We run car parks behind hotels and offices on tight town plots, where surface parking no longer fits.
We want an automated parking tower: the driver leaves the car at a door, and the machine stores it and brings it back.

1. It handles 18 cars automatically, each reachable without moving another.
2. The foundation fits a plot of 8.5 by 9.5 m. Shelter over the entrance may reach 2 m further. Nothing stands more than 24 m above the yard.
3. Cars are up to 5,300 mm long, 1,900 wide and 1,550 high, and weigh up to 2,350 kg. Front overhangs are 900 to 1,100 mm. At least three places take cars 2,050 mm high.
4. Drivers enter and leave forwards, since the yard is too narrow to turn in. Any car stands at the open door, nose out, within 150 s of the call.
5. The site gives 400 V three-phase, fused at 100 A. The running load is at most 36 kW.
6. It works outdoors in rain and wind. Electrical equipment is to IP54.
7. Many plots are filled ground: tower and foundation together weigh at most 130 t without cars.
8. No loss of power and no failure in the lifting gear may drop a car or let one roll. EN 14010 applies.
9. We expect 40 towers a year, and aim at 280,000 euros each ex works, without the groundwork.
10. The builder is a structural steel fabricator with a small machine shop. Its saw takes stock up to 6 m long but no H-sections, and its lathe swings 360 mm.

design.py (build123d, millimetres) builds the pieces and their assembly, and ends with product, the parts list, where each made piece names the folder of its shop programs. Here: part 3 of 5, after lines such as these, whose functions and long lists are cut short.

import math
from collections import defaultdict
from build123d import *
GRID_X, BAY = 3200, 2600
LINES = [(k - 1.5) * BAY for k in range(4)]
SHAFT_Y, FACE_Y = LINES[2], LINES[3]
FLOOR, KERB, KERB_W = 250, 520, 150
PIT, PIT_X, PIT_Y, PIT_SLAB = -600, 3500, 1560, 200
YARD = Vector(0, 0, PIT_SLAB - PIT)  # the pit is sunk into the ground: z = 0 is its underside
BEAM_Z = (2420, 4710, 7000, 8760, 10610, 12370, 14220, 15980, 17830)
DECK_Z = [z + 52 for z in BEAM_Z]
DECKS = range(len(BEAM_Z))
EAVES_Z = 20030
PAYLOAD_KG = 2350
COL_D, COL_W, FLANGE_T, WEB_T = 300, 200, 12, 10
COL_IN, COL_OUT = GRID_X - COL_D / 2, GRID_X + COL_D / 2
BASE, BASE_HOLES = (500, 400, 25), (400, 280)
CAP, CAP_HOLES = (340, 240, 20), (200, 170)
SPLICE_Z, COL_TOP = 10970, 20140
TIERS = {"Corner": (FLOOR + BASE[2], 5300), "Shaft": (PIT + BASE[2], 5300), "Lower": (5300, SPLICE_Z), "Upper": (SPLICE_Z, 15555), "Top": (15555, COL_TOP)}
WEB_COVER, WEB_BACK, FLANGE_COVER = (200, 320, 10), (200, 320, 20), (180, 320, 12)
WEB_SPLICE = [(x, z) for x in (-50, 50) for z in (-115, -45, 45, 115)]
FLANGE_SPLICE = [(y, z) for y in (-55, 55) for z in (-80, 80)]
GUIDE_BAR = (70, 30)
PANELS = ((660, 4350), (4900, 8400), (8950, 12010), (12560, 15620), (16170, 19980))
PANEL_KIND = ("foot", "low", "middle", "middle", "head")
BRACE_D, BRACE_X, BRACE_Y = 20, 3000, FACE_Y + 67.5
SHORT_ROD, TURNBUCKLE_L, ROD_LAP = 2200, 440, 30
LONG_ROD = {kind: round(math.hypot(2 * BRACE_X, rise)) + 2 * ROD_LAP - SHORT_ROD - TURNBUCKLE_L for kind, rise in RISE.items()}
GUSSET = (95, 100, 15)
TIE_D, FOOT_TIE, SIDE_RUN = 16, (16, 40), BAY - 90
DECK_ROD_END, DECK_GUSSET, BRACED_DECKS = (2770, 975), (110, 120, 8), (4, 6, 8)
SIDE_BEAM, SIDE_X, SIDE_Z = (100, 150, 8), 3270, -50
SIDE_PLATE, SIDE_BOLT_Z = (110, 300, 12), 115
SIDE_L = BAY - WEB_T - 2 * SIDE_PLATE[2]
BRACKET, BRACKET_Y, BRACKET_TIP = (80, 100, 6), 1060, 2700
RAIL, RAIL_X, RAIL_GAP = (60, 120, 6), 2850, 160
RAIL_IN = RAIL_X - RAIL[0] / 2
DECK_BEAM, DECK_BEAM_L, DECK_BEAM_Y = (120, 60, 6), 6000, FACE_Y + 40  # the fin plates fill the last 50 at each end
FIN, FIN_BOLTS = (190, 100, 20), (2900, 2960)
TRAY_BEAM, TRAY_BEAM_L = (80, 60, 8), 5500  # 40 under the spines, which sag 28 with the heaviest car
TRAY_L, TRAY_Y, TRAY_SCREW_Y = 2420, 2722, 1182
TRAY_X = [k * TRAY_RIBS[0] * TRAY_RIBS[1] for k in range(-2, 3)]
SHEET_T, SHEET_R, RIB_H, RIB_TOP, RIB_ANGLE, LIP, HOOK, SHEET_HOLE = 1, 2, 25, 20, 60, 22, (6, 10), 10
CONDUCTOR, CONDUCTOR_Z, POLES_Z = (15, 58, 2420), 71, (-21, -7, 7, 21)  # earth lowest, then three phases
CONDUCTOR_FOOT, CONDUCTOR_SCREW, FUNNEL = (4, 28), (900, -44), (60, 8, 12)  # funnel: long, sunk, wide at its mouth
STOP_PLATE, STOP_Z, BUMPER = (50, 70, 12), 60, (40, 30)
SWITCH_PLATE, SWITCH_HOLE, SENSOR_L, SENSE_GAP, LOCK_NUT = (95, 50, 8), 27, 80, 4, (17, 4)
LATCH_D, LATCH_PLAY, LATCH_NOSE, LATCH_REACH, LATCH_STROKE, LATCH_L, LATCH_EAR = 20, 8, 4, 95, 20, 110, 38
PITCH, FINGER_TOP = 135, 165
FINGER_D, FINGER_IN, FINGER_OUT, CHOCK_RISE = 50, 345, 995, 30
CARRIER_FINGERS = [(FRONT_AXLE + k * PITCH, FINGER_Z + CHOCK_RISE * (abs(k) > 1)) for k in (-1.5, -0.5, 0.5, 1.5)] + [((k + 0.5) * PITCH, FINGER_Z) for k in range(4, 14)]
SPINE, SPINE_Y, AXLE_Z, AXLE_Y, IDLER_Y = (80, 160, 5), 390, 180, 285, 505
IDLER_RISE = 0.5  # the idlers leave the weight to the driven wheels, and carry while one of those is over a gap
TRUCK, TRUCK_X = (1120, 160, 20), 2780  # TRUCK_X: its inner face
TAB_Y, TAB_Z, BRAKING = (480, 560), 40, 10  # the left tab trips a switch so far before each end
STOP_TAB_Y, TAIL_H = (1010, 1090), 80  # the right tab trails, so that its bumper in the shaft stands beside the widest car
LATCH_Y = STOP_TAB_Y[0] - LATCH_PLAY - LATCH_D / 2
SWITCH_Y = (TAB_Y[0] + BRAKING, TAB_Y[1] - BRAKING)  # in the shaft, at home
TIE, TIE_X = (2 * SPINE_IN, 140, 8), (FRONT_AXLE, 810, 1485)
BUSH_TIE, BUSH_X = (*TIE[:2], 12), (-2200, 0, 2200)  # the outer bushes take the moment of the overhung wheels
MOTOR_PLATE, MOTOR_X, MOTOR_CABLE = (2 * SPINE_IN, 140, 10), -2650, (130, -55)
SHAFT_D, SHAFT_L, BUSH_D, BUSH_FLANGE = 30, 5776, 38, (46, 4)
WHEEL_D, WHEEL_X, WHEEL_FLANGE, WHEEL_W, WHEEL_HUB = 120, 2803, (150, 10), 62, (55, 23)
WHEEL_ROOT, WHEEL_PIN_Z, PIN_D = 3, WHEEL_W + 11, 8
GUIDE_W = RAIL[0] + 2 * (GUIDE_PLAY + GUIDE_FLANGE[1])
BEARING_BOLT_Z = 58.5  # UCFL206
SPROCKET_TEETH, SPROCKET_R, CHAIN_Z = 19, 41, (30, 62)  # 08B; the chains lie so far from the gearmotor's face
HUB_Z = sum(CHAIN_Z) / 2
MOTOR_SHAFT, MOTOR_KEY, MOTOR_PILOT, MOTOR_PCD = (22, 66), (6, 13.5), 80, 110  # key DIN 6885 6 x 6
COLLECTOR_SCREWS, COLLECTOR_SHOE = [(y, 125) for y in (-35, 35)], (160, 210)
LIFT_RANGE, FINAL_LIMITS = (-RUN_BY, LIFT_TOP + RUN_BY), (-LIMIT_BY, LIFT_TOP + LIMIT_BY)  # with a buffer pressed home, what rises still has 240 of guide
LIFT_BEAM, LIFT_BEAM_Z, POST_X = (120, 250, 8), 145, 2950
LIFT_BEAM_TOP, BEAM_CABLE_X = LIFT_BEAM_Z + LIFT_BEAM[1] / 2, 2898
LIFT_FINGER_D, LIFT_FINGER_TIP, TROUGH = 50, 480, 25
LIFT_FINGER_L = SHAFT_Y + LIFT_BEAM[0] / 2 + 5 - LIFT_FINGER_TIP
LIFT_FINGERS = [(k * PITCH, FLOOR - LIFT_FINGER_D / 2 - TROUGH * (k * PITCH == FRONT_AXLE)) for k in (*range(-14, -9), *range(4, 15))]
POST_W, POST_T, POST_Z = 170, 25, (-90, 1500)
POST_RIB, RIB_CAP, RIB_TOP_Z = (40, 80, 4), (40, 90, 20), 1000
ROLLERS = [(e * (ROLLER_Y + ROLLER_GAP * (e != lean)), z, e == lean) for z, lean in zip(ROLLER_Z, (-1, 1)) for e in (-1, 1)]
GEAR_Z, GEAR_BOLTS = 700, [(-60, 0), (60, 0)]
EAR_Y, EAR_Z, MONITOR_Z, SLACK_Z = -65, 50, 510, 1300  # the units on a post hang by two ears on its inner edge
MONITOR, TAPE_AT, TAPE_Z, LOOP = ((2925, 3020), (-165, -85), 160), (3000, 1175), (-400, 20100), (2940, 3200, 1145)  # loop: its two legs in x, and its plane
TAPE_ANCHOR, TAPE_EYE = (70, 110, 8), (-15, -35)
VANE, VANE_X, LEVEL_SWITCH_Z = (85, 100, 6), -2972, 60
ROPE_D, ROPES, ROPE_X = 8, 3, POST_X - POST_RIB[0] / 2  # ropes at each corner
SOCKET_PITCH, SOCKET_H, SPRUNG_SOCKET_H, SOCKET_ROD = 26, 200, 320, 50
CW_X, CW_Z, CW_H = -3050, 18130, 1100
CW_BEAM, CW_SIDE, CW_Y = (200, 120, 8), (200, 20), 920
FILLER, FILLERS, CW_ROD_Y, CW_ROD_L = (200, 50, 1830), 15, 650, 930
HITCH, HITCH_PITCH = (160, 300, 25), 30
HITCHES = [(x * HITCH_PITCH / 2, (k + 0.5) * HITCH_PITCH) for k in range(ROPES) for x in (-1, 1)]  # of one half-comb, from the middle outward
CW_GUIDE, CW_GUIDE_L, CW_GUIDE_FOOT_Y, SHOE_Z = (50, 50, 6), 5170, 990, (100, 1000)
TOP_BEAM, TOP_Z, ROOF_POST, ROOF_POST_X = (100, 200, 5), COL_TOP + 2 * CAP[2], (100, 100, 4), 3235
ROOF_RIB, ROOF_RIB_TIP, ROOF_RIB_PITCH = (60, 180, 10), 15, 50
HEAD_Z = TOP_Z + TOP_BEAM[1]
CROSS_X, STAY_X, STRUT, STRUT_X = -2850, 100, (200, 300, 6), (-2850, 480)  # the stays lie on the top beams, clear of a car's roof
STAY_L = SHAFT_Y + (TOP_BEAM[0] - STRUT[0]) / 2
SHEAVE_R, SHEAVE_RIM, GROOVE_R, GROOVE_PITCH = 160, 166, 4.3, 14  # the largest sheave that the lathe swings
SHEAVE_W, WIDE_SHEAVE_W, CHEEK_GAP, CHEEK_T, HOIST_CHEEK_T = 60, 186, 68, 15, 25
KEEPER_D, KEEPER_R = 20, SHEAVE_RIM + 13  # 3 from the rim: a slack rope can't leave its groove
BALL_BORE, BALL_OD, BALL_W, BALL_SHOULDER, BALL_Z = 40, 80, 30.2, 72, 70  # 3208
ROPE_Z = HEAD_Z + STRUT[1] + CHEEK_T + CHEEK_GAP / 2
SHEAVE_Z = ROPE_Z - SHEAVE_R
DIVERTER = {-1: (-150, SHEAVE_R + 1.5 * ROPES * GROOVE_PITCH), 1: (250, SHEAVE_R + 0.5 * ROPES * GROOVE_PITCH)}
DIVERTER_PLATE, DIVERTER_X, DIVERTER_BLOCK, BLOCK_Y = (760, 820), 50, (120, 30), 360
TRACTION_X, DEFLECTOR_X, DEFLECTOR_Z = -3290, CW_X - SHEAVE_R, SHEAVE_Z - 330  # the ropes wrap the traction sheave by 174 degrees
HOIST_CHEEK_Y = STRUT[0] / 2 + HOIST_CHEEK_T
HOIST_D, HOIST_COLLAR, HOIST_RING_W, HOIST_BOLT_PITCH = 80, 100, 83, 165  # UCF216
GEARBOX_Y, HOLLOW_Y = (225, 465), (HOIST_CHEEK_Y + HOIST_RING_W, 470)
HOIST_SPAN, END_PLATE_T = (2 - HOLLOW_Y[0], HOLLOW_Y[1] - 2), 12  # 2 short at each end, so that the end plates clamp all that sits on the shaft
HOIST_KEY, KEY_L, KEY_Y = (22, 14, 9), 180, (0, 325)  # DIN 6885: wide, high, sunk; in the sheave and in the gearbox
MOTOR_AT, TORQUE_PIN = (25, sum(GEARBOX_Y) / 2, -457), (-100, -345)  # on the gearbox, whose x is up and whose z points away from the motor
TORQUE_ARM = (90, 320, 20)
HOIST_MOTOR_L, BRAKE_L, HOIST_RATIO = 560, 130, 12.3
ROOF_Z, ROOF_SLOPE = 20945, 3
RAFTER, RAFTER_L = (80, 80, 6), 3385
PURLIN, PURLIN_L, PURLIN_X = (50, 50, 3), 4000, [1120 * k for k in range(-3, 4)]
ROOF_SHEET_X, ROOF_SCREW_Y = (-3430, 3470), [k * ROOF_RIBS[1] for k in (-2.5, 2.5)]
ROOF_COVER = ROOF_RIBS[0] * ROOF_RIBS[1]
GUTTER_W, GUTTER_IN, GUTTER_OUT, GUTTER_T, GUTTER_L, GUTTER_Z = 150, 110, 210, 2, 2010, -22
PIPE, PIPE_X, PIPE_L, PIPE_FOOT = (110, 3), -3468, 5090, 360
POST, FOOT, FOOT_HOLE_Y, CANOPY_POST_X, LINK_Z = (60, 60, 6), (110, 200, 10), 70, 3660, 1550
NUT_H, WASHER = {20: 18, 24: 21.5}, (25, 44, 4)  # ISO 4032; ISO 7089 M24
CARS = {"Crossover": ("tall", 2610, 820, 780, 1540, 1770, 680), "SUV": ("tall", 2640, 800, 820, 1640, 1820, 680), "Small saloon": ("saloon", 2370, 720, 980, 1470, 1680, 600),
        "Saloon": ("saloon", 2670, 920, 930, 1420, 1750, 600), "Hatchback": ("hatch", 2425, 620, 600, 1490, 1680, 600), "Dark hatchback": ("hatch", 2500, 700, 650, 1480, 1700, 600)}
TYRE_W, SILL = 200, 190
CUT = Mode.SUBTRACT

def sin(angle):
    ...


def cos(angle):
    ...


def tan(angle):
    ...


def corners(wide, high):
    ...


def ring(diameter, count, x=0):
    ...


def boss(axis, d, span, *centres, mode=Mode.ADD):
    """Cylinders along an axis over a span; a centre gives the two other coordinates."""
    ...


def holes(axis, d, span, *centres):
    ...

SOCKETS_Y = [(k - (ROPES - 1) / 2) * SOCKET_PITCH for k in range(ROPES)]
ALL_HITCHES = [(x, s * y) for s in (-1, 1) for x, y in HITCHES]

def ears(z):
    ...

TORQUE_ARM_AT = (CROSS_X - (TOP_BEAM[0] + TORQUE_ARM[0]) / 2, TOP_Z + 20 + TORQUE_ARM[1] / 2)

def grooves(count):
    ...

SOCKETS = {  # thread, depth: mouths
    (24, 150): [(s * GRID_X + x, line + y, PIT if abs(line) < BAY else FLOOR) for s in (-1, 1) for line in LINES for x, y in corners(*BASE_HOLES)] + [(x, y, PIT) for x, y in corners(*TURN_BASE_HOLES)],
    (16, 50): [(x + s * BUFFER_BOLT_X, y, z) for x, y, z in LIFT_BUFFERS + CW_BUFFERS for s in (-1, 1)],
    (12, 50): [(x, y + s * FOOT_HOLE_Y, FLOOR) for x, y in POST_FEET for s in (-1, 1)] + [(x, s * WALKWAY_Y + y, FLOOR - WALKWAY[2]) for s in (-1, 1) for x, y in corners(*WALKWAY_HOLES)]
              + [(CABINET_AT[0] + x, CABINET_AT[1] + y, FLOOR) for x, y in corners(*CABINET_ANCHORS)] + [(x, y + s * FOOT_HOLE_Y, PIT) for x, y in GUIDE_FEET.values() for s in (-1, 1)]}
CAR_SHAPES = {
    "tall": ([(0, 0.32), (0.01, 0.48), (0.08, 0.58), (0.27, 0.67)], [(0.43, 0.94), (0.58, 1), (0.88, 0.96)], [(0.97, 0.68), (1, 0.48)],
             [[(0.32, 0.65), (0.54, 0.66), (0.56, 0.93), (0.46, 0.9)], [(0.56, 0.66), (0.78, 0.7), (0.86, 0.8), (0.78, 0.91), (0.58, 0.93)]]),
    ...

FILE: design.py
def car(name, glass):
    """The body or its glazing; the origin is on the road under the front axle."""
    shape, wheelbase, nose, tail, high, wide, tyre = CARS[name]
    bonnet, roof, boot, windows = CAR_SHAPES[shape]
    at = lambda points: [(u * (nose + wheelbase + tail) - nose, v * high) for u, v in points]
    foot = at([(0.985, SILL / high + 0.05), (0.02, SILL / high)])
    with BuildPart() as shell:
        with BuildSketch(Plane.XZ):
            with BuildLine():
                Spline(*at(bonnet))
                Spline(*at([bonnet[-1], *roof]))
                Polyline(*at([roof[-1], *boot]), foot[0], (wheelbase, SILL), foot[1], at(bonnet)[0])
            make_face()
        extrude(amount=wide, both=True)
        with BuildSketch(Plane.YZ) as front:
            Polygon(*[(s * y * wide, z * high) for s in (1, -1) for y, z in ((0.48, 0), (0.5, 0.35), (0.49, 0.62), (0.35, 1.02))[::s]], align=None)
            fillet(front.vertices().filter_by_position(Axis.Y, 1, 2 * high), 220)
        extrude(amount=2 * wheelbase, both=True, mode=Mode.INTERSECT)
        with BuildSketch():
            with Locations(((wheelbase + tail - nose) / 2, 0)):
                RectangleRounded(nose + wheelbase + tail + 20, wide + 20, 480)
        extrude(amount=2 * high, mode=Mode.INTERSECT)
    with BuildPart() as panes:
        with BuildSketch(Plane.XZ):
            for window in windows:
                Polygon(*at(window), align=None)
        extrude(amount=wide, both=True)
        with BuildSketch(Plane.YZ):
            Polygon(*[(y * wide, z * high) for y, z in ((-0.41, 0.755), (0.41, 0.755), (0.33, 0.925), (-0.33, 0.925))], align=None)
        extrude(amount=2 * wheelbase, both=True)
    with BuildPart() as p:
        add(shell.part)
        add(panes.part, mode=Mode.INTERSECT if glass else CUT)
        if not glass:
            for s in (-1, 1):
                holes("Y", tyre + 70, (s * (wide / 2 - TYRE_W - 10), s * wide), (0, tyre / 2), (wheelbase, tyre / 2))
    return p.part


def make_tyre(d):
    with BuildPart() as p:
        boss("Z", d, (0, TYRE_W))
        fillet(p.edges().filter_by(GeomType.CIRCLE), 30)
        holes("Z", 0.66 * d, (0, TYRE_W))
    return p.part


def make_rim(d):
    with BuildPart() as p:
        boss("Z", 0.66 * d, (0, TYRE_W - 5))
        with BuildSketch(Plane.XY.offset(TYRE_W)):
            with PolarLocations(0.2 * d, 5):
                Ellipse(0.1 * d, 0.065 * d)
        extrude(amount=-120, mode=CUT)
    return p.part


# ======== Where the copies stand, what holds them, and the order in which they go in
X, Y, UP = Vector(1, 0, 0), Vector(0, 1, 0), Vector(0, 0, 1)
SIDES = (-1, 1)
places, bodies = defaultdict(list), defaultdict(list, frame=[])
joins, order, joints, couples, stops, drives, cables, tools, carries = [], [], [], [], [], [], [], [], []


def put(name, place, body="frame"):
    places[name].append(Pos(YARD) * (place if isinstance(place, Location) else Pos(*place)))
    bodies[body].append(copy := f"{name}-{len(places[name])}")
    return copy


def sited(point):
    return [round(v, 2) for v in YARD + point]


def come(steps, copies, way=UP, travel=100, **words):
    steps.append({"put": copies, **({} if {"path", "in_place"} & set(words) else {"from": list(way), "travel": travel}), **words})
    return copies


def join(kind, copies, *others):
    joins.extend([copy, other, kind] for copy in copies for other in others)


def fit(steps, name, spots, way=UP, travel=100, body="frame", weld=(), **words):
    """Copies of one piece that go in at one step, each welded to all of weld."""
    copies = come(steps, [put(name, spot, body) for spot in spots], way, travel, **words)
    join("weld", copies, *weld)
    return copies


def group(steps, name, own, way=UP, travel=100, **words):
    steps.append({"group": name, "steps": own})
    come(steps, ["@" + name], way, travel, **words)


def facing(point, way, x=None):
    return Plane(Vector(point), x_dir=x, z_dir=way).location


def bolts(steps, size, points, way, body="frame", travel=0, **words):
    """Hexagon bolts whose heads look along way."""
    return fit(steps, f"Bolt {size}", [facing(p, way) for p in points], way, travel or int(size.split("x")[1]) + 5, body, **words)


def sheet_screws(points, way):
    fit(order, "Sheet screw", [facing(p, way) for p in points], way, 17)


def sensors(steps, name, faces, look, way, depth, side, body="frame", travel=100):
    """Barrels that look one way, each locked by a nut on one side of its plate, so deep behind its face."""
    fit(steps, name, [facing(p, look) for p in faces], way, travel, body)
    fit(steps, "Lock nut", [facing(Vector(p) - look * depth, side) for p in faces], side, SENSOR_L, body)


def turn(s):
    return Rot(0, 0, 90 - 90 * s)


def hinge(name, on, at, axis, **words):
    joints.append({"name": name, "type": "hinge", "on": on, "moves": name, "at": sited(at), "axis": list(axis), **words})


def slide(name, on, at, axis, span, **words):
    joints.append({"name": name, "type": "slide", "on": on, "moves": name, "at": sited(at), "axis": list(axis), "range": list(span), **words})


def couple(follows, drive, *between, **words):
    couples.append({"follows": follows, "drive": drive, **({"between": list(between)} if between else {}), **words})


def stop(joint, at, *between):
    stops.append({"joint": joint, "at": at, "between": list(between)})


def route(d, *points, body="frame"):
    """The points of a cable that runs straight between corners and rounds them at four diameters."""
    points = [Vector(p) for p in points]
    ways = [(b - a).normalized() for a, b in zip(points, points[1:])]
    through = [(points[0], ways[0])]
    for p, a, b in zip(points[1:], ways, ways[1:]):
        cut = 4 * d * tan(a.get_angle(b) / 2)
        through += [(p - a * cut, a), (p + b * cut, b)]
    return [[body, sited(p), [round(v, 3) for v in w]] for p, w in through + [(points[-1], ways[-1])]]


def cable(d, *points, body="frame", finish="black rubber", then=()):
    cables.append({"d": d, "finish": finish, "through": route(d, *points, body=body) + list(then)})


def sign(v):
    return 1 if v > 0 else -1


def column_half(s, line, upper):
    """Welded in the shop: two lengths of web and flanges, an end plate, and all that sits on them."""
    shaft, out, steps, last = abs(line) < BAY, sign(line), [], None
    tiers = ("Upper", "Top") if upper else ("Shaft" if shaft else "Corner", "Lower")
    for k, tier in enumerate(tiers):
        foot, top = TIERS[tier]
        here = Pos(s * GRID_X, line, foot) * turn(s)
        middle, = fit(steps, f"{tier} web", [here])
        inner, outer = (fit(steps, f"{tier} flange", [here * Pos(a * (COL_D - FLANGE_T) / 2, 0)], X * (a * s), weld=[middle])[0] for a in SIDES)
        parts = [middle, inner, outer]
        if shaft:
            parts += fit(steps, "Upper guide bar" if upper else f"{tier} guide bar", [(s * (COL_IN - GUIDE_BAR[0] / 2), line, foot)], X * -s, weld=[inner])
        else:
            nodes = [z for panel in PANELS for z in panel if foot < z < top]
            fit(steps, "Stiffener", [(s * GRID_X, line + out * (COL_W + WEB_T) / 4, z) for z in nodes], Y * out, weld=[middle])
            row = fit(steps, "Gusset", [(s * (COL_IN - GUSSET[0] / 2), out * BRACE_Y, z) for z in nodes], X * -s, weld=[inner])
            gussets.update({(s, out, z): gusset for z, gusset in zip(nodes, row)})
            fit(steps, "Fin plate", [Pos(s * (COL_IN - FIN[0] / 2), out * (DECK_BEAM_Y - DECK_BEAM[2] - FIN[2] / 2), z) * turn(s) for z in BEAM_Z if foot < z < top], X * -s, weld=[inner])
        if k:
            joins.extend([a, b, "weld"] for a, b in zip(last, parts))
        if k == upper:
            name, z = ("Cap plate", top + CAP[2] / 2) if upper else ("Base plate", foot - BASE[2] / 2)
            fit(steps, name, [(s * GRID_X, line, z)], UP * (1 if upper else -1), weld=parts[:3])
        last = column[s, line, tier] = parts
    return steps


def column_at(s, line, z):
    """Web, inner flange, outer flange and guide bar at that height."""
    return next(parts for (a, y, tier), parts in column.items() if (a, y) == (s, line) and TIERS[tier][0] <= z < TIERS[tier][1])


def side_frame(s, bay, deck):
    """Side beam, end plates, two brackets and a rail as one weldment; at the eaves, the beam alone, or with the brackets of the weight's guides."""
    z, y, steps = EAVES_Z if deck is None else DECK_Z[deck], bay * BAY, []
    riser = s < 0 and bay == 0
    beam = fit(steps, "Riser side beam" if riser and deck is not None else "Side beam", [(s * SIDE_X, y, z + SIDE_Z)])
    for e in SIDES:
        fit(steps, "Side plate", [(s * SIDE_X, y + e * (SIDE_L + SIDE_PLATE[2]) / 2, z + SIDE_Z)], Y * e, weld=beam)
    if deck is None and not riser:
        return steps
    arms = fit(steps, "Rail bracket", [Pos(s * BRACKET_TIP, y + e * BRACKET_Y, z + SIDE_Z) * turn(s) for e in SIDES], X * -s, weld=beam)
    if deck is None:
        frames[s, bay, deck] = beam, arms
        return steps
    rail = fit(steps, "Rail" if s > 0 else "Feed rail", [(s * RAIL_X, y, z + RAIL[1] / 2)], weld=arms)
    frames[s, bay, deck] = beam, arms, rail
    # The carrier's tabs end its travel at home and in the shaft: on the right at a bumper, on the left over a switch.
    for out in [bay] if bay else SIDES:
        spot = y + out * SWITCH_Y[bool(bay)]
        x = TRUCK_X + TRUCK[2] / 2
        if s > 0:
            face = y + out * STOP_TAB_Y[bool(bay)]
            way = Y * (-out if bay else out)
            fit(steps, "Stop plate", [Vector(RAIL_IN - STOP_PLATE[0] / 2, face, z + STOP_Z) - way * (BUMPER[1] + STOP_PLATE[2] / 2)], -X, weld=rail)
            bumper_spots[bay, out, deck] = Vector(RAIL_IN - STOP_PLATE[0] / 2, face, z + STOP_Z) - way * BUMPER[1], way
        else:
            fit(steps, "Switch plate", [(-x - SWITCH_HOLE, spot, z - SWITCH_PLATE[2] / 2)], -UP, weld=rail)
    if bay and s > 0:  # the bolt stands behind the tab, so that no wind rolls a carrier into the shaft
        name, face = carrier_name(deck, bay) + " latch", Vector(RAIL_X + RAIL[0] / 2, y + bay * LATCH_Y, z + RAIL[1] / 2)
        unit = come(steps, [put("Home latch", facing(face, -X, Y)), put("Latch bolt", facing(face, -X, Y), name)], X, 100)
        bolts(steps, "M6x12", [face + Vector(6, e * LATCH_EAR) for e in SIDES], X, travel=120)
        slide(name, "frame", face, X, (0, LATCH_STROKE))
        for end in (0, LATCH_STROKE):
            stop(name, end, *unit)
        drives.append({"joint": name, "by": unit, "rated": 30, "peak": 60, "speed": 100})
    if bay and deck in BRACED_DECKS:
        for e, arm in zip(SIDES, arms):
            deck_gussets[s, e, bay, deck], = fit(steps, "Deck gusset", [(s * (BRACKET_TIP + DECK_GUSSET[0] / 2), y + e * (BRACKET_Y - (BRACKET[0] + DECK_GUSSET[1]) / 2), z + SIDE_Z)], Y * -e, weld=[arm])
    return steps


def frame_bolts(heights):
    for line in LINES:
        out, plates = sign(line), 1 + (abs(line) < BAY)
        for s in SIDES:
            for z in heights:
                spots = [Vector(s * SIDE_X, line, z + SIDE_Z + e * SIDE_BOLT_Z) for e in SIDES]
                heads[out, "M20x60" if plates == 2 else "M20x45"] += [p + Y * out * (WEB_T / 2 + SIDE_PLATE[2] * (plates - 1)) for p in spots]
                nuts[out] += [p - Y * out * (WEB_T / 2 + SIDE_PLATE[2]) for p in spots]
    for out in SIDES:
        for size in ("M20x45", "M20x60"):
            bolts(order, size, heads.pop((out, size)), Y * out, travel=130)
        fit(order, "Nut M20", [facing(p, Y * -out) for p in nuts.pop(out)], Y * -out, 130)


def tower_half(upper):
    """Each half of the tower goes up line by line, with the side frames between."""
    half, way, travel = ("upper", Y, 300) if upper else ("lower", UP, 1200)
    levels = [k for k in DECKS if (DECK_Z[k] > SPLICE_Z) == upper] + [None] * upper
    for k, line in enumerate(LINES):
        for s in SIDES:
            group(order, f"{half} column {s} {line:.0f}", column_half(s, line, upper), way, travel)
            for deck in levels if k < 3 else []:
                group(order, f"side frame {s} {k - 1} {'eaves' if deck is None else deck + 1}", side_frame(s, k - 1, deck), Y, 150)
    if not upper:
        seats = [Vector(x, y, z + BASE[2]) for x, y, z in SOCKETS[24, 150][:-4]]
        fit(order, "Washer M24", seats, UP, 20)
        bolts(order, "M24x160", [p + UP * WASHER[2] for p in seats], UP)
    frame_bolts([EAVES_Z if k is None else DECK_Z[k] for k in levels])
    z, top = TAPE_Z[upper], (SPLICE_Z, COL_TOP)[upper]
    for s in SIDES:
        fit(order, "Tape anchor", [Pos(TAPE_AT[0] - TAPE_EYE[0], s * (TAPE_AT[1] - TAPE_EYE[1]), z) * Rot(90 - 90 * s, 0, 0)], weld=[column_at(1, s * SHAFT_Y, z)[1]], path=[[-60, 0, 0], [0, 0, top + 100 - z]])


def steelwork():
    tower_half(False)
    lift()
    tower_half(True)
    for s in SIDES:  # at the splice, each guide bar and the flange behind it are clamped in line and welded, and the bar is ground flush
        for line in LINES[1:3]:
            joins.extend([column[s, line, "Lower"][k], column[s, line, "Upper"][k], "weld"] for k in (1, 3))
    for out in SIDES:
        spots = [Vector(s * GRID_X, line, SPLICE_Z) for s in SIDES for line in LINES if sign(line) == out]
        fit(order, "Web backing", [p - Y * out * (WEB_T + WEB_BACK[2]) / 2 for p in spots], Y * -out)
        fit(order, "Web cover", [p + Y * out * (WEB_T + WEB_COVER[2]) / 2 for p in spots], Y * out)
        bolts(order, "M20x40", [p + Vector(x, out * (WEB_T / 2 + WEB_COVER[2]), z) for p in spots for x, z in WEB_SPLICE], Y * out, travel=130)
        faces = [Vector(out * COL_OUT, line, SPLICE_Z) for line in LINES] + [Vector(-out * COL_IN, s * FACE_Y, SPLICE_Z) for s in SIDES]
        fit(order, "Flange cover", [p + X * out * FLANGE_COVER[2] / 2 for p in faces], X * out)
        bolts(order, "M12x25", [p + Vector(out * FLANGE_COVER[2], y, z) for p in faces for y, z in FLANGE_SPLICE], X * out, travel=120)
    for s in SIDES:
        for bay in SIDES:
            for (foot, top), kind in zip(PANELS, PANEL_KIND):
                if (s, bay, kind) == (1, -1, "foot"):
                    continue  # the way into the front ground bay
                for e, x in ((1, COL_OUT - FLANGE_T - TIE_D / 2), (-1, COL_OUT + TIE_D / 2)):  # one rod inside the flanges, one outside
                    middle = Vector(s * x, bay * BAY, (foot + top) / 2)
                    swing = {"turn": {"at": sited(middle), "axis": [1, 0, 0], "angle": 6}} if e > 0 else {}
                    here = Pos(middle) * Rot(e * math.degrees(math.atan2(top - foot, SIDE_RUN)), 0, 0)
                    flat = here * Rot(-90, 0, 0) * Pos(0, 0, -round(math.hypot(SIDE_RUN, top - foot)) / 2)
                    fit(order, *(("Foot side tie", [flat]) if kind == "foot" else (f"{kind.title()} side rod", [here])), X * s,
                        weld=[column_at(s, (bay + a * e / 2) * BAY, z)[2] for a, z in ((-1, foot), (1, top))], **swing)

def decks():
    for out in SIDES:
        facing_out = turn(-out)
        fit(order, "Deck beam", [Pos(0, out * DECK_BEAM_Y, BEAM_Z[k]) * facing_out * Rot(-90, 0, 0) for k in DECKS], Y * out)
        bolts(order, "M16x25", [(s * x, out * DECK_BEAM_Y, BEAM_Z[k]) for k in DECKS for s in SIDES for x in FIN_BOLTS], Y * out)
        for k in set(DECKS) & set(BRACED_DECKS):
            for e in SIDES:
                fit(order, "Deck rod", [Pos(0, out * BAY, DECK_Z[k] + SIDE_Z + e * (DECK_GUSSET[2] + TIE_D) / 2) * Rot(0, 0, e * math.degrees(math.atan2(*DECK_ROD_END[::-1])))], UP * e, 200,
                    weld=[deck_gussets[s, s * e, out, k] for s in SIDES])
        y = out * (BAY - BRACKET_Y)  # the tray beams also tie the rails, and are welded with a gauge between those
        for k, beam in zip(DECKS, fit(order, "Tray beam", [Pos(0, y - out * TRAY_BEAM[0] / 2, DECK_Z[k]) * turn(out) for k in DECKS])):
            join("weld", [beam], *(frames[s, out, k][1][out < 0] for s in SIDES))
        fit(order, "Tray panel", [Pos(x, out * TRAY_Y, DECK_Z[k] + TRAY_BEAM[2]) * Rot(0, 0, 90) for k in DECKS for x in TRAY_X], Y * out, TRAY_L + 100)
        sheet_screws([(x, out * TRAY_Y + e * TRAY_SCREW_Y, DECK_Z[k] + TRAY_BEAM[2] + SHEET_T) for k in DECKS for x in TRAY_X for e in SIDES], UP)
    rails = [Vector(-RAIL_IN, bay * BAY, DECK_Z[k] + CONDUCTOR_Z) for k in DECKS for bay in (-1, 0, 1)]
    fit(order, "Conductor rail", rails, X, 30)
    fit(order, "Cap screw M6x12", [facing(p + Vector(CONDUCTOR_FOOT[0], s * CONDUCTOR_SCREW[0], CONDUCTOR_SCREW[1]), X) for p in rails for s in SIDES], X, 25)
    for e in SIDES:
        spots = {key: p for key, (p, way) in bumper_spots.items() if way.Y == e}
        bumpers.update(zip(spots, fit(order, "Bumper", [facing(p, Y * e) for p in spots.values()], Y * e, 30)))
    faces = [(-TRUCK_X - TRUCK[2] / 2, out * y, DECK_Z[k] + TAB_Z - SENSE_GAP) for k in DECKS for out in SIDES for y in (SWITCH_Y[0], BAY + SWITCH_Y[1])]
    sensors(order, "Proximity switch", faces, UP, UP, TAB_Z - SENSE_GAP, UP)


def end_braces():
    for out in SIDES:
        for n, ((foot, top), kind) in enumerate(zip(PANELS, PANEL_KIND)):
            for e in SIDES:  # the inner rod of each cross first
                y, steps = out * (BRACE_Y + e * (GUSSET[2] + BRACE_D) / 2), []
                start, way = Vector(-e * BRACE_X, y, foot), Vector(2 * e * BRACE_X, 0, top - foot).normalized()
                along = lambda run: [Plane(start + way * (run - ROD_LAP), x_dir=way, z_dir=way.cross(Y)).location]
                buckle = fit(steps, "Turnbuckle", along(SHORT_ROD + TURNBUCKLE_L / 2))
                fit(steps, "Short brace rod", along(SHORT_ROD / 2), -way, weld=[*buckle, gussets[-e, out, foot]])
                fit(steps, f"{kind.title()} brace rod", along(SHORT_ROD + TURNBUCKLE_L + LONG_ROD[kind] / 2), way, weld=[*buckle, gussets[e, out, top]])
                group(order, f"brace {out} {n + 1} {e}", steps, path=[[0, 0, 120]] * (e < 0) + [[0, out * 200, 0]])


def carrier_name(deck, out):
    return f"deck {deck + 1} {'front' if out < 0 else 'rear'}"


def carrier(deck, out):
    name, steps = carrier_name(deck, out), []
    home = Vector(0, out * BAY, DECK_Z[deck])
    at = lambda x, y, z=AXLE_Z: home + Vector(x, y, z)
    spines = fit(steps, "Spine", [at(0, s * SPINE_Y) for s in SIDES], body=name)
    bush_ties = [put("Bush tie", at(x, 0), name) for x in BUSH_X]
    ties = [put("Cross tie", at(x, 0), name) for x in TIE_X] + [put("Motor plate", at(MOTOR_X - MOTOR_PLATE[2] / 2, 0), name)]
    join("weld", come(steps, bush_ties + ties, UP, 160), *spines)
    trucks = [fit(steps, "Truck plate" if s < 0 else "Tailed truck plate", [Pos(at(s * (TRUCK_X + TRUCK[2] / 2), 0)) * turn(out)], X * s, 50, name, spines)[0] for s in SIDES]
    rows = [fit(steps, "Finger", [at(x, s * (FINGER_IN + FINGER_OUT) / 2, z) for x, z in CARRIER_FINGERS], Y * s, 100, name, [spine]) for s, spine in zip(SIDES, spines)]
    if (deck, out) == (0, -1):
        carries.append({"on": [row[k] for row in rows for k in (1, 2, 8, 9)], "newtons": round(9.81 * PAYLOAD_KG)})
    bushes = fit(steps, "Shaft bush", [facing(at(x + BUSH_TIE[2] / 2, s * AXLE_Y), X) for x in BUSH_X for s in SIDES], X, 20, name)
    joins.extend([bush, bush_ties[k // 2], "glue"] for k, bush in enumerate(bushes))  # bedded in retaining compound, which sets with the shaft in place
    axles = {s: f"{name} axle {'a' if s < 0 else 'b'}" for s in SIDES}
    seats = {s: [facing(at(e * TRUCK_X, s * AXLE_Y), X * -e, UP) for e in SIDES] for s in SIDES}
    rings = {s: [put("Shaft bearing ring", seat, axles[s]) for seat in seats[s]] for s in SIDES}
    come(steps, [put("Shaft bearing", seat, name) for s in SIDES for seat in seats[s]] + rings[-1] + rings[1], UP, 160)
    for e in SIDES:
        bolts(steps, "M14x30", [at(e * (TRUCK_X - 13), y, AXLE_Z + z) for y, z in corners(2 * AXLE_Y, 2 * BEARING_BOLT_Z)], X * -e, name, 60)
    motor, rotor = facing(at(MOTOR_X, 0), -X, UP), f"{name} motor"
    drive = come(steps, [put("Slide gearmotor", facing(at(MOTOR_X, 0), -X, Y), name), put("Slide gearmotor shaft", motor, rotor)], X, 100)
    bolts(steps, "M8x20", [at(MOTOR_X - MOTOR_PLATE[2], y, AXLE_Z + z) for y, z in ring(MOTOR_PCD, 4)], -X, name)
    pinion, = fit(steps, "Motor sprocket", [motor], body=rotor, path=[[-45, 0, 0], [0, 0, 200]])
    fit(steps, "Set screw", [motor * facing((MOTOR_KEY[1] + 12, 0, HUB_Z), X)], UP, 30, rotor)
    sprockets = {s: put("Shaft sprocket", facing(at(MOTOR_X - HUB_Z, s * AXLE_Y), X * s, UP), axles[s]) for s in SIDES}
    shafts = {s: put("Line shaft", at(0, s * AXLE_Y), axles[s]) for s in SIDES}
    wheels = {s: [put("Drive wheel", facing(at(e * WHEEL_X, s * AXLE_Y), X * e, UP), axles[s]) for e in SIDES] for s in SIDES}
    pins = {s: [put("Cross pin", at(e * (WHEEL_X + WHEEL_PIN_Z), s * AXLE_Y, AXLE_Z - WHEEL_HUB[0] / 2), axles[s]) for e in SIDES] for s in SIDES}
    chains = {s: put("Chain", at(MOTOR_X - CHAIN_Z[s < 0], s * AXLE_Y / 2), name) for s in SIDES}
    come(steps, [*sprockets.values()], UP, 160)
    come(steps, [*shafts.values()], X, SHAFT_L)
    for k, e in enumerate(SIDES):
        come(steps, [wheels[s][k] for s in SIDES], X * e, 90)
    come(steps, pins[-1] + pins[1], UP, 80)
    come(steps, [*chains.values()], in_place="opened")
    for s in SIDES:
        join("clamp", [*rings[s], sprockets[s]], shafts[s])
        for pin, hub in zip(pins[s], wheels[s]):
            join("press", [pin], hub, shafts[s])
        hinge(axles[s], name, at(0, s * AXLE_Y), X)
    hinge(rotor, name, at(MOTOR_X - HUB_Z, 0), X)
    couple(axles[-1], name, wheels[-1][1], *frames[1, out, deck][2], friction=True)
    couple(rotor, axles[-1], pinion, sprockets[-1], belt=chains[-1])
    couple(axles[1], rotor, sprockets[1], pinion, belt=chains[1])
    for e, stud, wheel, x in ((-1, "Idler stud", "Idle wheel", WHEEL_X), (1, "Guide stud", "Guide wheel", RAIL_X - GUIDE_W / 2)):
        pair = []
        for s in SIDES:
            idler, centre = f"{name} {wheel.lower()} {'a' if s < 0 else 'b'}", lambda x: at(e * x, s * IDLER_Y, AXLE_Z + IDLER_RISE)
            pair += [put(stud, facing(centre(TRUCK_X + TRUCK[2]), X * e), name), put(wheel, facing(centre(x), X * e), idler)]
            hinge(idler, name, centre(RAIL_X), X)
        come(steps, pair, X * e, 25)
    fit(steps, "Collector", [at(-TRUCK_X, 0, 0)], -UP, 100, name)
    bolts(steps, "M8x25", [at(13 - TRUCK_X, y, z) for y, z in COLLECTOR_SCREWS], X, name)
    group(order, name, steps, path=[[0, 0, 100], [0, out * BAY, 0]])
    slide(name, "frame", at(0, 0), Y * -out, (0, BAY), lifts_off=True, after={name + " latch": LATCH_STROKE})
    stop(name, 0, trucks[1], bumpers[out, out, deck])
    stop(name, BAY, trucks[1], bumpers[0, out, deck])
    drives.append({"joint": name, "by": drive, "rated": 1250, "peak": 2500, "speed": 125, "brake": True})  # 75 N m on wheels of 120
    y, z = MOTOR_CABLE[0], AXLE_Z + MOTOR_CABLE[1]
    cable(8, at(-TRUCK_X + 7, 60, z), at(-TRUCK_X + 7, y, z), at(MOTOR_X + 80, y, z), at(MOTOR_X + 150, 90), at(MOTOR_X + 200, 90), body=name)


HALVES = ((-1, "lift"), (1, "rear lift half"))


def lift():
    """Both half-combs are lowered into the guides of the lower columns. The carriers pass between them, so only ropes and the safety circuit link them."""
    for out, name in HALVES:
        line, steps, posts = out * SHAFT_Y, [], {}
        beam = fit(steps, "Lift beam", [(0, line, LIFT_BEAM_Z)], body=name)
        row = fit(steps, "Lift finger", [(x, out * (LIFT_FINGER_TIP + LIFT_FINGER_L / 2), z) for x, z in LIFT_FINGERS], Y * -out, 150, name, beam)
        ribs = fit(steps, "Finger rib", [Pos(x, line - out * LIFT_BEAM[0] / 2, z - LIFT_FINGER_D / 2) * turn(out) for x, z in LIFT_FINGERS], -UP, 200, name, beam)
        joins.extend([a, b, "weld"] for a, b in zip(ribs, row))
        for s in SIDES:
            posts[s] = fit(steps, "Lift post", [Pos(s * (POST_X + POST_T / 2), line, sum(POST_Z) / 2) * turn(out)], X * s, body=name, weld=beam)
            rib = fit(steps, "Post rib", [(s * ROPE_X, line, LIFT_BEAM_TOP)], X * -s, body=name, weld=beam + posts[s])
            fit(steps, "Rib cap", [(s * ROPE_X, line, RIB_TOP_Z - RIB_CAP[2] / 2)], body=name, weld=rib + posts[s])
        if out < 0:
            fit(steps, "Vane", [(VANE_X, line + (POST_W + VANE[0]) / 2, FLOOR - FINGER_TOP + LEVEL_SWITCH_Z)], Y, body=name, weld=posts[-1])
        for s in SIDES:
            face = s * (POST_X + POST_T)
            fit(steps, "Safety gear", [Pos(face, line, GEAR_Z) * turn(s)], X * s, body=name)
            bolts(steps, "M16x45", [(s * POST_X, line + s * y, GEAR_Z + z) for y, z in GEAR_BOLTS], X * -s, name)
            for outward, z, loaded in ROLLERS:
                roller, y = f"guide roller {len(places['Guide roller']) + 1}", line + out * outward
                wheel = put("Guide roller", facing((face + s, y, z), X * s), roller)
                come(steps, [put("Roller stud", facing((face, y, z), X * s), name), wheel], X * s, 60)
                fit(steps, "Roller nut", [facing((s * POST_X, y, z), X * -s, Y)], X * -s, 40, name)
                hinge(roller, name, (face + 15 * s, y, z), X)
                if loaded:
                    couple(roller, name, wheel, column_at(s, line, z)[3], friction=True)
            fit(steps, "Rope socket", [(s * ROPE_X, line + y, RIB_TOP_Z) for y in SOCKETS_Y], body=name)
            for unit, z, way in [("Slack-rope switch", SLACK_Z, -s)] + [("Position monitor", MONITOR_Z, s)] * (s > 0):
                fit(steps, unit, [facing((s * POST_X, line, z), UP * way * out, X * way)], Y * -out, body=name)
                bolts(steps, "M6x12", [(s * (POST_X - 4), line + out * y, v) for y, v in ears(z)], X * -s, name)
        group(order, name, steps, UP, SPLICE_Z + 200)
        slide(name, "frame", (0, line, LIFT_BEAM_Z), UP, LIFT_RANGE)
        stop(name, LIFT_RANGE[0], *beam, pit_buffers[out > 0])
        tools.append({"on": row[5], "at": sited((LIFT_FINGERS[5][0], out * 780, FLOOR)), "payload_kg": PAYLOAD_KG / 2})
        carries.append({"on": [row[2], row[10]], "newtons": round(9.81 * PAYLOAD_KG / 2)})


def counterweight():
    name, steps, levels = "counterweight", [], {**{k: DECK_Z[k] for k in DECKS}, None: EAVES_Z}
    at = lambda y, z, x=0: Vector(CW_X + x, y, CW_Z + z)
    for s, plate_below in zip(SIDES, guide_feet):
        last = [plate_below]
        for k in range(4):
            foot = PIT + FOOT[2] + k * CW_GUIDE_L
            arms = [frames[-1, 0, n][1][s > 0] for n, z in levels.items() if foot < z + SIDE_Z < foot + CW_GUIDE_L]
            last = fit(order, "Weight guide", [Pos(CW_X + s * CW_GUIDE[2] / 2, s * (BRACKET_Y - BRACKET[0] / 2), foot + CW_GUIDE_L / 2) * turn(-s)], weld=arms + last, path=[[0, 0, 30], [0, -s * 100, 0]])
    foot = fit(steps, "Weight foot", [at(0, CW_BEAM[1] / 2)], body=name)
    sides = [fit(steps, "Weight side", [at(s * (CW_Y + CW_SIDE[1] / 2), 0)], Y * s, body=name, weld=foot)[0] for s in SIDES]
    head = fit(steps, "Weight head", [at(0, CW_H - CW_BEAM[1] / 2)], X, 250, name, sides)
    fit(steps, "Hitch plate", [at(0, CW_H + HITCH[2] / 2)], body=name, weld=head)
    for k in range(FILLERS):
        fit(steps, "Filler", [Pos(at(FILLER[2] / 2, CW_BEAM[1] + (k + 0.5) * FILLER[1])) * Rot(90, 0, 0)], X, 250, name)
    stack = CW_BEAM[1] + FILLERS * FILLER[1]
    fit(steps, "Tie rod", [at(s * CW_ROD_Y, (stack + CW_ROD_L) / 2) for s in SIDES], -UP, CW_ROD_L, name)
    for way, z in ((UP, stack), (-UP, 0)):
        fit(steps, "Nut M20", [facing(at(s * CW_ROD_Y, z), way) for s in SIDES], way, 40, name)
    for s in SIDES:
        y = s * (CW_Y + CW_SIDE[1])
        fit(steps, "Guide shoe", [Pos(at(y, z)) * turn(s) for z in SHOE_Z], Y * s, body=name)
        bolts(steps, "M12x25", [at(y + 10 * s, z, x) for z in SHOE_Z for x in (-40, 40)], Y * s, name)
    fit(steps, "Sprung rope socket", [at(y, CW_H + HITCH[2], x) for x, y in ALL_HITCHES], body=name)
    group(order, name, steps, UP, TOP_Z + 100 - CW_Z)
    slide(name, "frame", at(0, CW_H / 2), -UP, LIFT_RANGE)
    couple(name, "lift", ratio=1, cable=True)
    couple("rear lift half", name, ratio=1, cable=True)
    for joint in (name, *dict(HALVES).values()):  # the weight lands, and the ropes lose their grip
        stop(joint, LIFT_RANGE[1], *foot, pit_buffers[-1])


def diverter_run(s, out):
    """The rope from a corner round its diverter: where it leaves the corner, its heading there, and the diverter's centre."""
    corner, centre = Vector(s * ROPE_X, SHAFT_Y), Vector(*DIVERTER[s])
    reach = centre - corner
    heading = math.degrees(math.atan2(reach.Y, reach.X) + math.asin(SHEAVE_R / reach.length))
    return Vector(corner.X, out * corner.Y), heading, Vector(centre.X, out * centre.Y)


def corner_sheave(s, out):
    corner, heading, _ = diverter_run(s, out)
    way = Vector(cos(heading), out * sin(heading))
    return Plane(corner + way * SHEAVE_R + UP * SHEAVE_Z, x_dir=way, z_dir=way.cross(UP))


def idle_sheave(name, plane, way, spin, wide=False):
    """Sheave, bearings and spacers slide in between the cheeks; the pin and its nut follow."""
    steps, here, axis = [], plane.location, plane.z_dir
    gap, cheek, rows, kind = (STRUT[0], HOIST_CHEEK_T, (-BALL_Z, BALL_Z), "Deflector") if wide else (CHEEK_GAP, CHEEK_T, (0,), "Sheave")
    wheel = fit(steps, "Deflector sheave" if wide else "Rope sheave", [here], body=name)
    for z in rows:
        if z > 0:
            fit(steps, "Bearing spacer", [here * Pos(0, 0, BALL_W / 2 - z)], axis)
        outer, _ = come(steps, [put("Sheave bearing", here * Pos(0, 0, z), name), put("Sheave bearing ring", here * Pos(0, 0, z))], axis * (-1 if z < 0 else 1), 60)
        join("press", [outer], *wheel)
    fit(steps, f"{kind} spacer", [here * Pos(0, 0, -gap / 2)], -axis, 30)
    group(order, name, steps, way, 400)
    fit(order, f"{kind} pin", [here], axis, gap + 2 * cheek + 40)
    fit(order, "Nut M24", [here * facing((0, 0, -gap / 2 - cheek), -UP)], -axis, 40)
    hinge(name, "frame", plane.origin, axis)
    couple(name, "counterweight", ratio=spin * math.degrees(1 / SHEAVE_R), cable=True)


ROOF = Pos(0, 0, ROOF_Z) * Rot(0, -ROOF_SLOPE, 0)


def truss(steps, line):
    out = sign(line)
    left, right = (fit(steps, "Top beam", [Pos(0, line, TOP_Z + TOP_BEAM[1] / 2) * turn(s)], X * s) for s in SIDES)
    join("weld", left, *right)
    top_beams[line], posts = left + right, []
    for s, beam in zip(SIDES, (left, right)):
        foot = fit(steps, "Truss foot", [(s * GRID_X, line, TOP_Z - CAP[2] / 2)], -UP, weld=beam)
        posts.append(fit(steps, "Low roof post" if s < 0 else "High roof post", [(s * ROOF_POST_X, line, TOP_Z)], weld=foot + beam))
        if abs(line) < BAY:
            here = corner_sheave(s, out).location
            cheeks = [fit(steps, cheek, [here * Pos(0, 0, e * (CHEEK_GAP + CHEEK_T) / 2)], weld=beam)[0] for e, cheek in ((-1, "Nut cheek"), (1, "Head cheek"))]
            fit(steps, "Rope keeper", [here * Pos(KEEPER_R * cos(150), KEEPER_R * sin(150))], weld=cheeks)
        else:
            fit(steps, "Roof post rib", [Pos(s * ROOF_POST_X + e * ROOF_RIB_PITCH / 2, line + out * ROOF_POST[1] / 2, TOP_Z) * turn(out) for e in SIDES], Y * out, weld=foot + posts[-1])
    middle = fit(steps, "Middle roof post", [(0, line, HEAD_Z)], weld=left + right) if abs(line) < BAY else []
    rafters[line] = []
    for s, post in zip(SIDES, posts):
        rafters[line] += fit(steps, "Rafter", [ROOF * Pos(0, line) * turn(s)], weld=post + middle + rafters[line])


def trusses():
    """The two trusses over the shaft are welded to the head frame on the ground, and go up as one."""
    for line in LINES[::3]:
        truss(steps := [], line)
        group(order, f"truss {line:.0f}", steps)
    steps, shaft_y = [], STRUT[0] / 2
    cross = fit(steps, "Cross beam", [(CROSS_X, 0, TOP_Z + TOP_BEAM[1] / 2)])
    strut = fit(steps, "Strut", [(STRUT_X[0], 0, HEAD_Z + STRUT[1] / 2)], weld=cross)
    stays = [fit(steps, "Stay", [(STAY_X, s * (shaft_y + STAY_L / 2), HEAD_Z + TOP_BEAM[1] / 2)], Y * s, weld=strut)[0] for s in SIDES]
    cheeks = [fit(steps, cheek, [(TRACTION_X, s * (shaft_y + HOIST_CHEEK_T / 2), SHEAVE_Z)], Y * s, weld=strut + cross)[0] for s, cheek in ((-1, "Front hoist cheek"), (1, "Rear hoist cheek"))]
    fit(steps, "Long rope keeper", [facing((x + KEEPER_R * cos(a), 0, z + KEEPER_R * sin(a)), Y) for x, z, a in ((TRACTION_X, SHEAVE_Z, 180), (DEFLECTOR_X, DEFLECTOR_Z, 20))], -UP, 200, weld=cheeks)
    fit(steps, "Torque arm", [(TORQUE_ARM_AT[0], GEARBOX_Y[0] - TORQUE_ARM[2] / 2, TORQUE_ARM_AT[1])], Y, weld=cross)
    floor = fit(steps, "Diverter floor", [(DIVERTER_X, 0, ROPE_Z - (CHEEK_GAP + CHEEK_T) / 2)], weld=strut)
    blocks = fit(steps, "Diverter block", [(DIVERTER_X, s * BLOCK_Y, ROPE_Z - CHEEK_GAP / 2) for s in SIDES], weld=floor)
    x, y = DIVERTER[-1]  # the left diverters have a keeper at each end of their wrap, and the right ones share one
    keepers = fit(steps, "Rope keeper", [(x + KEEPER_R * cos(a), s * (y + KEEPER_R * sin(a)), ROPE_Z) for s in SIDES for a in (65, -90)] + [(DIVERTER[1][0], 0, ROPE_Z)], weld=floor)
    fit(steps, "Diverter lid", [(DIVERTER_X, 0, ROPE_Z + (CHEEK_GAP + CHEEK_T) / 2)], weld=blocks + keepers)
    for line, stay in zip(LINES[1:3], stays):
        truss(own := [], line)
        group(steps, f"truss {line:.0f}", own, Y * sign(line), 500)
        joins.extend([a, b, "weld"] for a, b in zip((*cross, stay), top_beams[line]))
    group(order, "head frame", steps, UP, 500)
    bolts(order, "M20x40", [(s * GRID_X + x, line + y, TOP_Z) for s in SIDES for line in LINES for x, y in corners(*CAP_HOLES)], UP)


GEARBOX = facing((TRACTION_X, 0, SHEAVE_Z), -X, UP)  # the motor lies beside the strut, out of the weight's way


def hoist():
    for s in SIDES:
        for out in SIDES:
            where, plane = corner_name(s, out), corner_sheave(s, out)
            idle_sheave(f"{where} sheave", plane, plane.x_dir, -1)
            idle_sheave(f"{where} diverter", Plane(diverter_run(s, out)[2] + UP * ROPE_Z), X * s, -out)
    idle_sheave("deflector", Plane((DEFLECTOR_X, 0, DEFLECTOR_Z), x_dir=X, z_dir=Y), -X, 1, wide=True)

    name, centre = "traction sheave", Vector(TRACTION_X, 0, SHEAVE_Z)
    here, steps = facing(centre, Y, X), []
    fit(order, "Traction sheave", [here], UP, 350, name)
    fit(steps, "Hoist shaft", [here], body=name)
    fit(steps, "Hoist key", [here], X, 30, name)
    group(order, "hoist shaft", steps, Y, 350)
    for s, reach in zip(SIDES, (130, 390)):
        place = facing(centre + Y * s * HOIST_CHEEK_Y, Y * s, X)
        fit(order, "Hoist sleeve", [facing(centre + Y * s * WIDE_SHEAVE_W / 2, Y * s)], Y * s, reach, name)
        come(order, [put("Hoist bearing", place), put("Hoist bearing ring", place, name)], Y * s, reach)
        bolts(order, "M20x45", [centre + Vector(x, s * (HOIST_CHEEK_Y + 22), z) for x, z in corners(HOIST_BOLT_PITCH, HOIST_BOLT_PITCH)], Y * s, travel=110)
    fit(order, "Hoist key", [here * Pos(0, 0, KEY_Y[1])], X, 30, name)
    flange, steps = GEARBOX * Pos(*MOTOR_AT), []
    on_motor = lambda *point: (flange * Pos(*point)).position
    _, output, pinion = come(steps, [put("Hoist gearbox", GEARBOX), put("Hoist gearbox output", here, name), put("Hoist gearbox input", flange, "hoist rotor")])
    motor = come(steps, [put("Hoist motor", flange), put("Hoist rotor", flange, "hoist rotor")], X, 130)
    join("press", [pinion], motor[1])  # a keyed sliding fit, each part located by its own bearings
    for x, y in ring(350, 4):
        bolts(steps, "M16x45", [on_motor(x, y, -20)], X)
    fit(steps, "Hoist brake", [flange * Pos(0, 0, -HOIST_MOTOR_L)], X, 200)
    bolts(steps, "M12x25", [on_motor(x, y, -HOIST_MOTOR_L - 10) for x, y in ring(270, 4)], X)
    fit(steps, "Hoist encoder", [flange * Pos(0, 0, -HOIST_MOTOR_L - BRAKE_L)], X, 60)
    bolts(steps, "M6x12", [on_motor(x, 0, -HOIST_MOTOR_L - BRAKE_L - 3) for x in (-42, 42)], X)
    group(order, "hoist drive", steps, Y, 280)
    bolts(order, "M24x45", [(GEARBOX * Pos(TORQUE_PIN[0], GEARBOX_Y[0] - TORQUE_ARM[2], TORQUE_PIN[1])).position], -Y)
    for s, y in zip(SIDES, HOLLOW_Y):
        fit(order, "End plate", [facing(centre + Y * s * y, Y * s)], Y * s, 30, name)
        bolts(order, "M20x45", [centre + Y * s * (y + END_PLATE_T)], Y * s, name)
    hinge(name, "frame", centre, Y)
    hinge("hoist rotor", "frame", flange.position, X)
    couple(name, "lift", ratio=-math.degrees(1 / SHEAVE_R), cable=True)
    couple("hoist rotor", name, pinion, output, ratio=HOIST_RATIO, unit=True)
    drives.append({"joint": "lift", "by": motor, "rated": 14200, "peak": 28400, "speed": 2000, "brake": True})  # 195 N m x 12.3 x 0.95 on a radius of 160


def arc(sheave, centre, u, v, start, end):
    """Points of a rope on a sheave, from one angle to another in the plane of u and v; it bears on the sheave in the middle of the wrap."""
    count = 2 * math.ceil(abs(end - start) / 90)
    angles = [start + (end - start) * k / count for k in range(count + 1)]
    return [[sheave if k == count // 2 else "frame", sited(centre + (u * cos(a) + v * sin(a)) * SHEAVE_R), [round(c, 4) for c in (v * cos(a) - u * sin(a)) * sign(end - start)]] for k, a in enumerate(angles)]


def corner_name(s, out):
    return f"{'front' if out < 0 else 'rear'} {'left' if s < 0 else 'right'}"


def ropes():
    drop = Vector(DEFLECTOR_X - TRACTION_X, DEFLECTOR_Z - SHEAVE_Z)
    leave = math.degrees(math.atan2(drop.Y, drop.X) + math.asin(2 * SHEAVE_R / drop.length))
    for s in SIDES:
        for out, body in HALVES:
            corner, heading, centre = diverter_run(s, out)
            plane = corner_sheave(s, out)
            for k, groove in enumerate(grooves(ROPES)):
                lane = k + ROPES * (s < 0)
                y, hitch = out * grooves(4 * ROPES)[2 * ROPES + lane], HITCHES[lane]
                side = plane.z_dir * (sign(plane.z_dir.Y) * out * groove)
                on = lambda name, first=True: name if first and not k else "frame"
                through = [[body, sited(corner + Vector(0, out * SOCKETS_Y[k], RIB_TOP_Z + SOCKET_H)), [0, 0, 1]],
                           *arc(on(corner_name(s, out) + " sheave"), plane.origin + side, plane.x_dir, UP, 180, 90),
                           *arc(on(corner_name(s, out) + " diverter"), centre + UP * (ROPE_Z + groove), X, Y * out, heading + 90, -90),
                           *arc(on("traction sheave", s == out == -1), Vector(TRACTION_X, y, SHEAVE_Z), X, UP, 90, leave + 270),
                           *arc(on("deflector", s == out == -1), Vector(DEFLECTOR_X, y, DEFLECTOR_Z), X, UP, leave + 90, 0),
                           ["counterweight", sited((CW_X + hitch[0], out * hitch[1], CW_Z + CW_H + HITCH[2] + SPRUNG_SOCKET_H)), [0, 0, -1]]]
                cables.append({"d": ROPE_D, "finish": "dark grey steel", "through": through})


def roof():
    deck, up = RAFTER[1] / 2 + PURLIN[1], Vector(-sin(ROOF_SLOPE), 0, cos(ROOF_SLOPE))
    halves = []
    for y in (-PURLIN_L, 0):
        row = fit(order, "Purlin", [ROOF * Pos(x, y, deck - PURLIN[1] / 2) for x in PURLIN_X], up)
        for x, purlin in zip(PURLIN_X, row):
            join("weld", [purlin], *(rafters[line][x >= 0] for line in LINES if y < line < y + PURLIN_L))
        halves.append(row)
    joins.extend([a, b, "weld"] for a, b in zip(*halves))
    x, steps, last = PURLIN_X[0] - (PURLIN[0] + GUTTER_W) / 2, [], []
    for k in range(4):
        last = fit(steps, "Gutter" if k else "Outlet gutter", [ROOF * Pos(x, (k - 1.5) * GUTTER_L, GUTTER_Z) * Rot(0, 0, -90)], weld=last)
        join("weld", last, halves[k // 2][0])
        if k == 0:
            under = GUTTER_Z * cos(ROOF_SLOPE) + (PIPE_X + GUTTER_Z * sin(ROOF_SLOPE)) * tan(ROOF_SLOPE)
            fit(steps, "Spigot", [(PIPE_X, -FACE_Y, ROOF_Z + under)], -UP, weld=last)
        if k in (0, 3):
            fit(steps, "Gutter end", [ROOF * Pos(x, sign(k) * (2 * GUTTER_L + GUTTER_T / 2), GUTTER_Z + GUTTER_OUT / 2)], Y * sign(k), weld=last)
    group(order, "gutter", steps, -X)
    sheets = [(k - 3.5) * ROOF_COVER for k in range(8)]
    for y in sheets[::-1]:
        fit(order, "Roof sheet", [ROOF * Pos(0, y, deck)], up)
    sheet_screws([(ROOF * Pos(x, y + off, deck + SHEET_T)).position for x in PURLIN_X for y in sheets for off in ROOF_SCREW_Y], up)
    steps, last = [], []
    for k in range(4):
        z = PIPE_FOOT + k * PIPE_L
        if k:
            last = fit(steps, "Pipe socket", [(PIPE_X, -FACE_Y, z)])
            join("glue", last, pipe)
        pipe, = fit(steps, "Downpipe", [(PIPE_X, -FACE_Y, z)])
        join("glue", last, pipe)
        for rise in (1200, 3900):
            clip = fit(steps, "Pipe clip", [(PIPE_X, -FACE_Y, z + rise)], UP, PIPE_L - rise + 50)
            join("clamp", clip, pipe)
            join("weld", clip, column_at(-1, -FACE_Y, z + rise)[2])
    group(order, "downpipe", steps, path=[[0, 0, -75], [-20, 0, 0], [0, -180, 0], [0, 0, 300], [-300, 0, 0]])
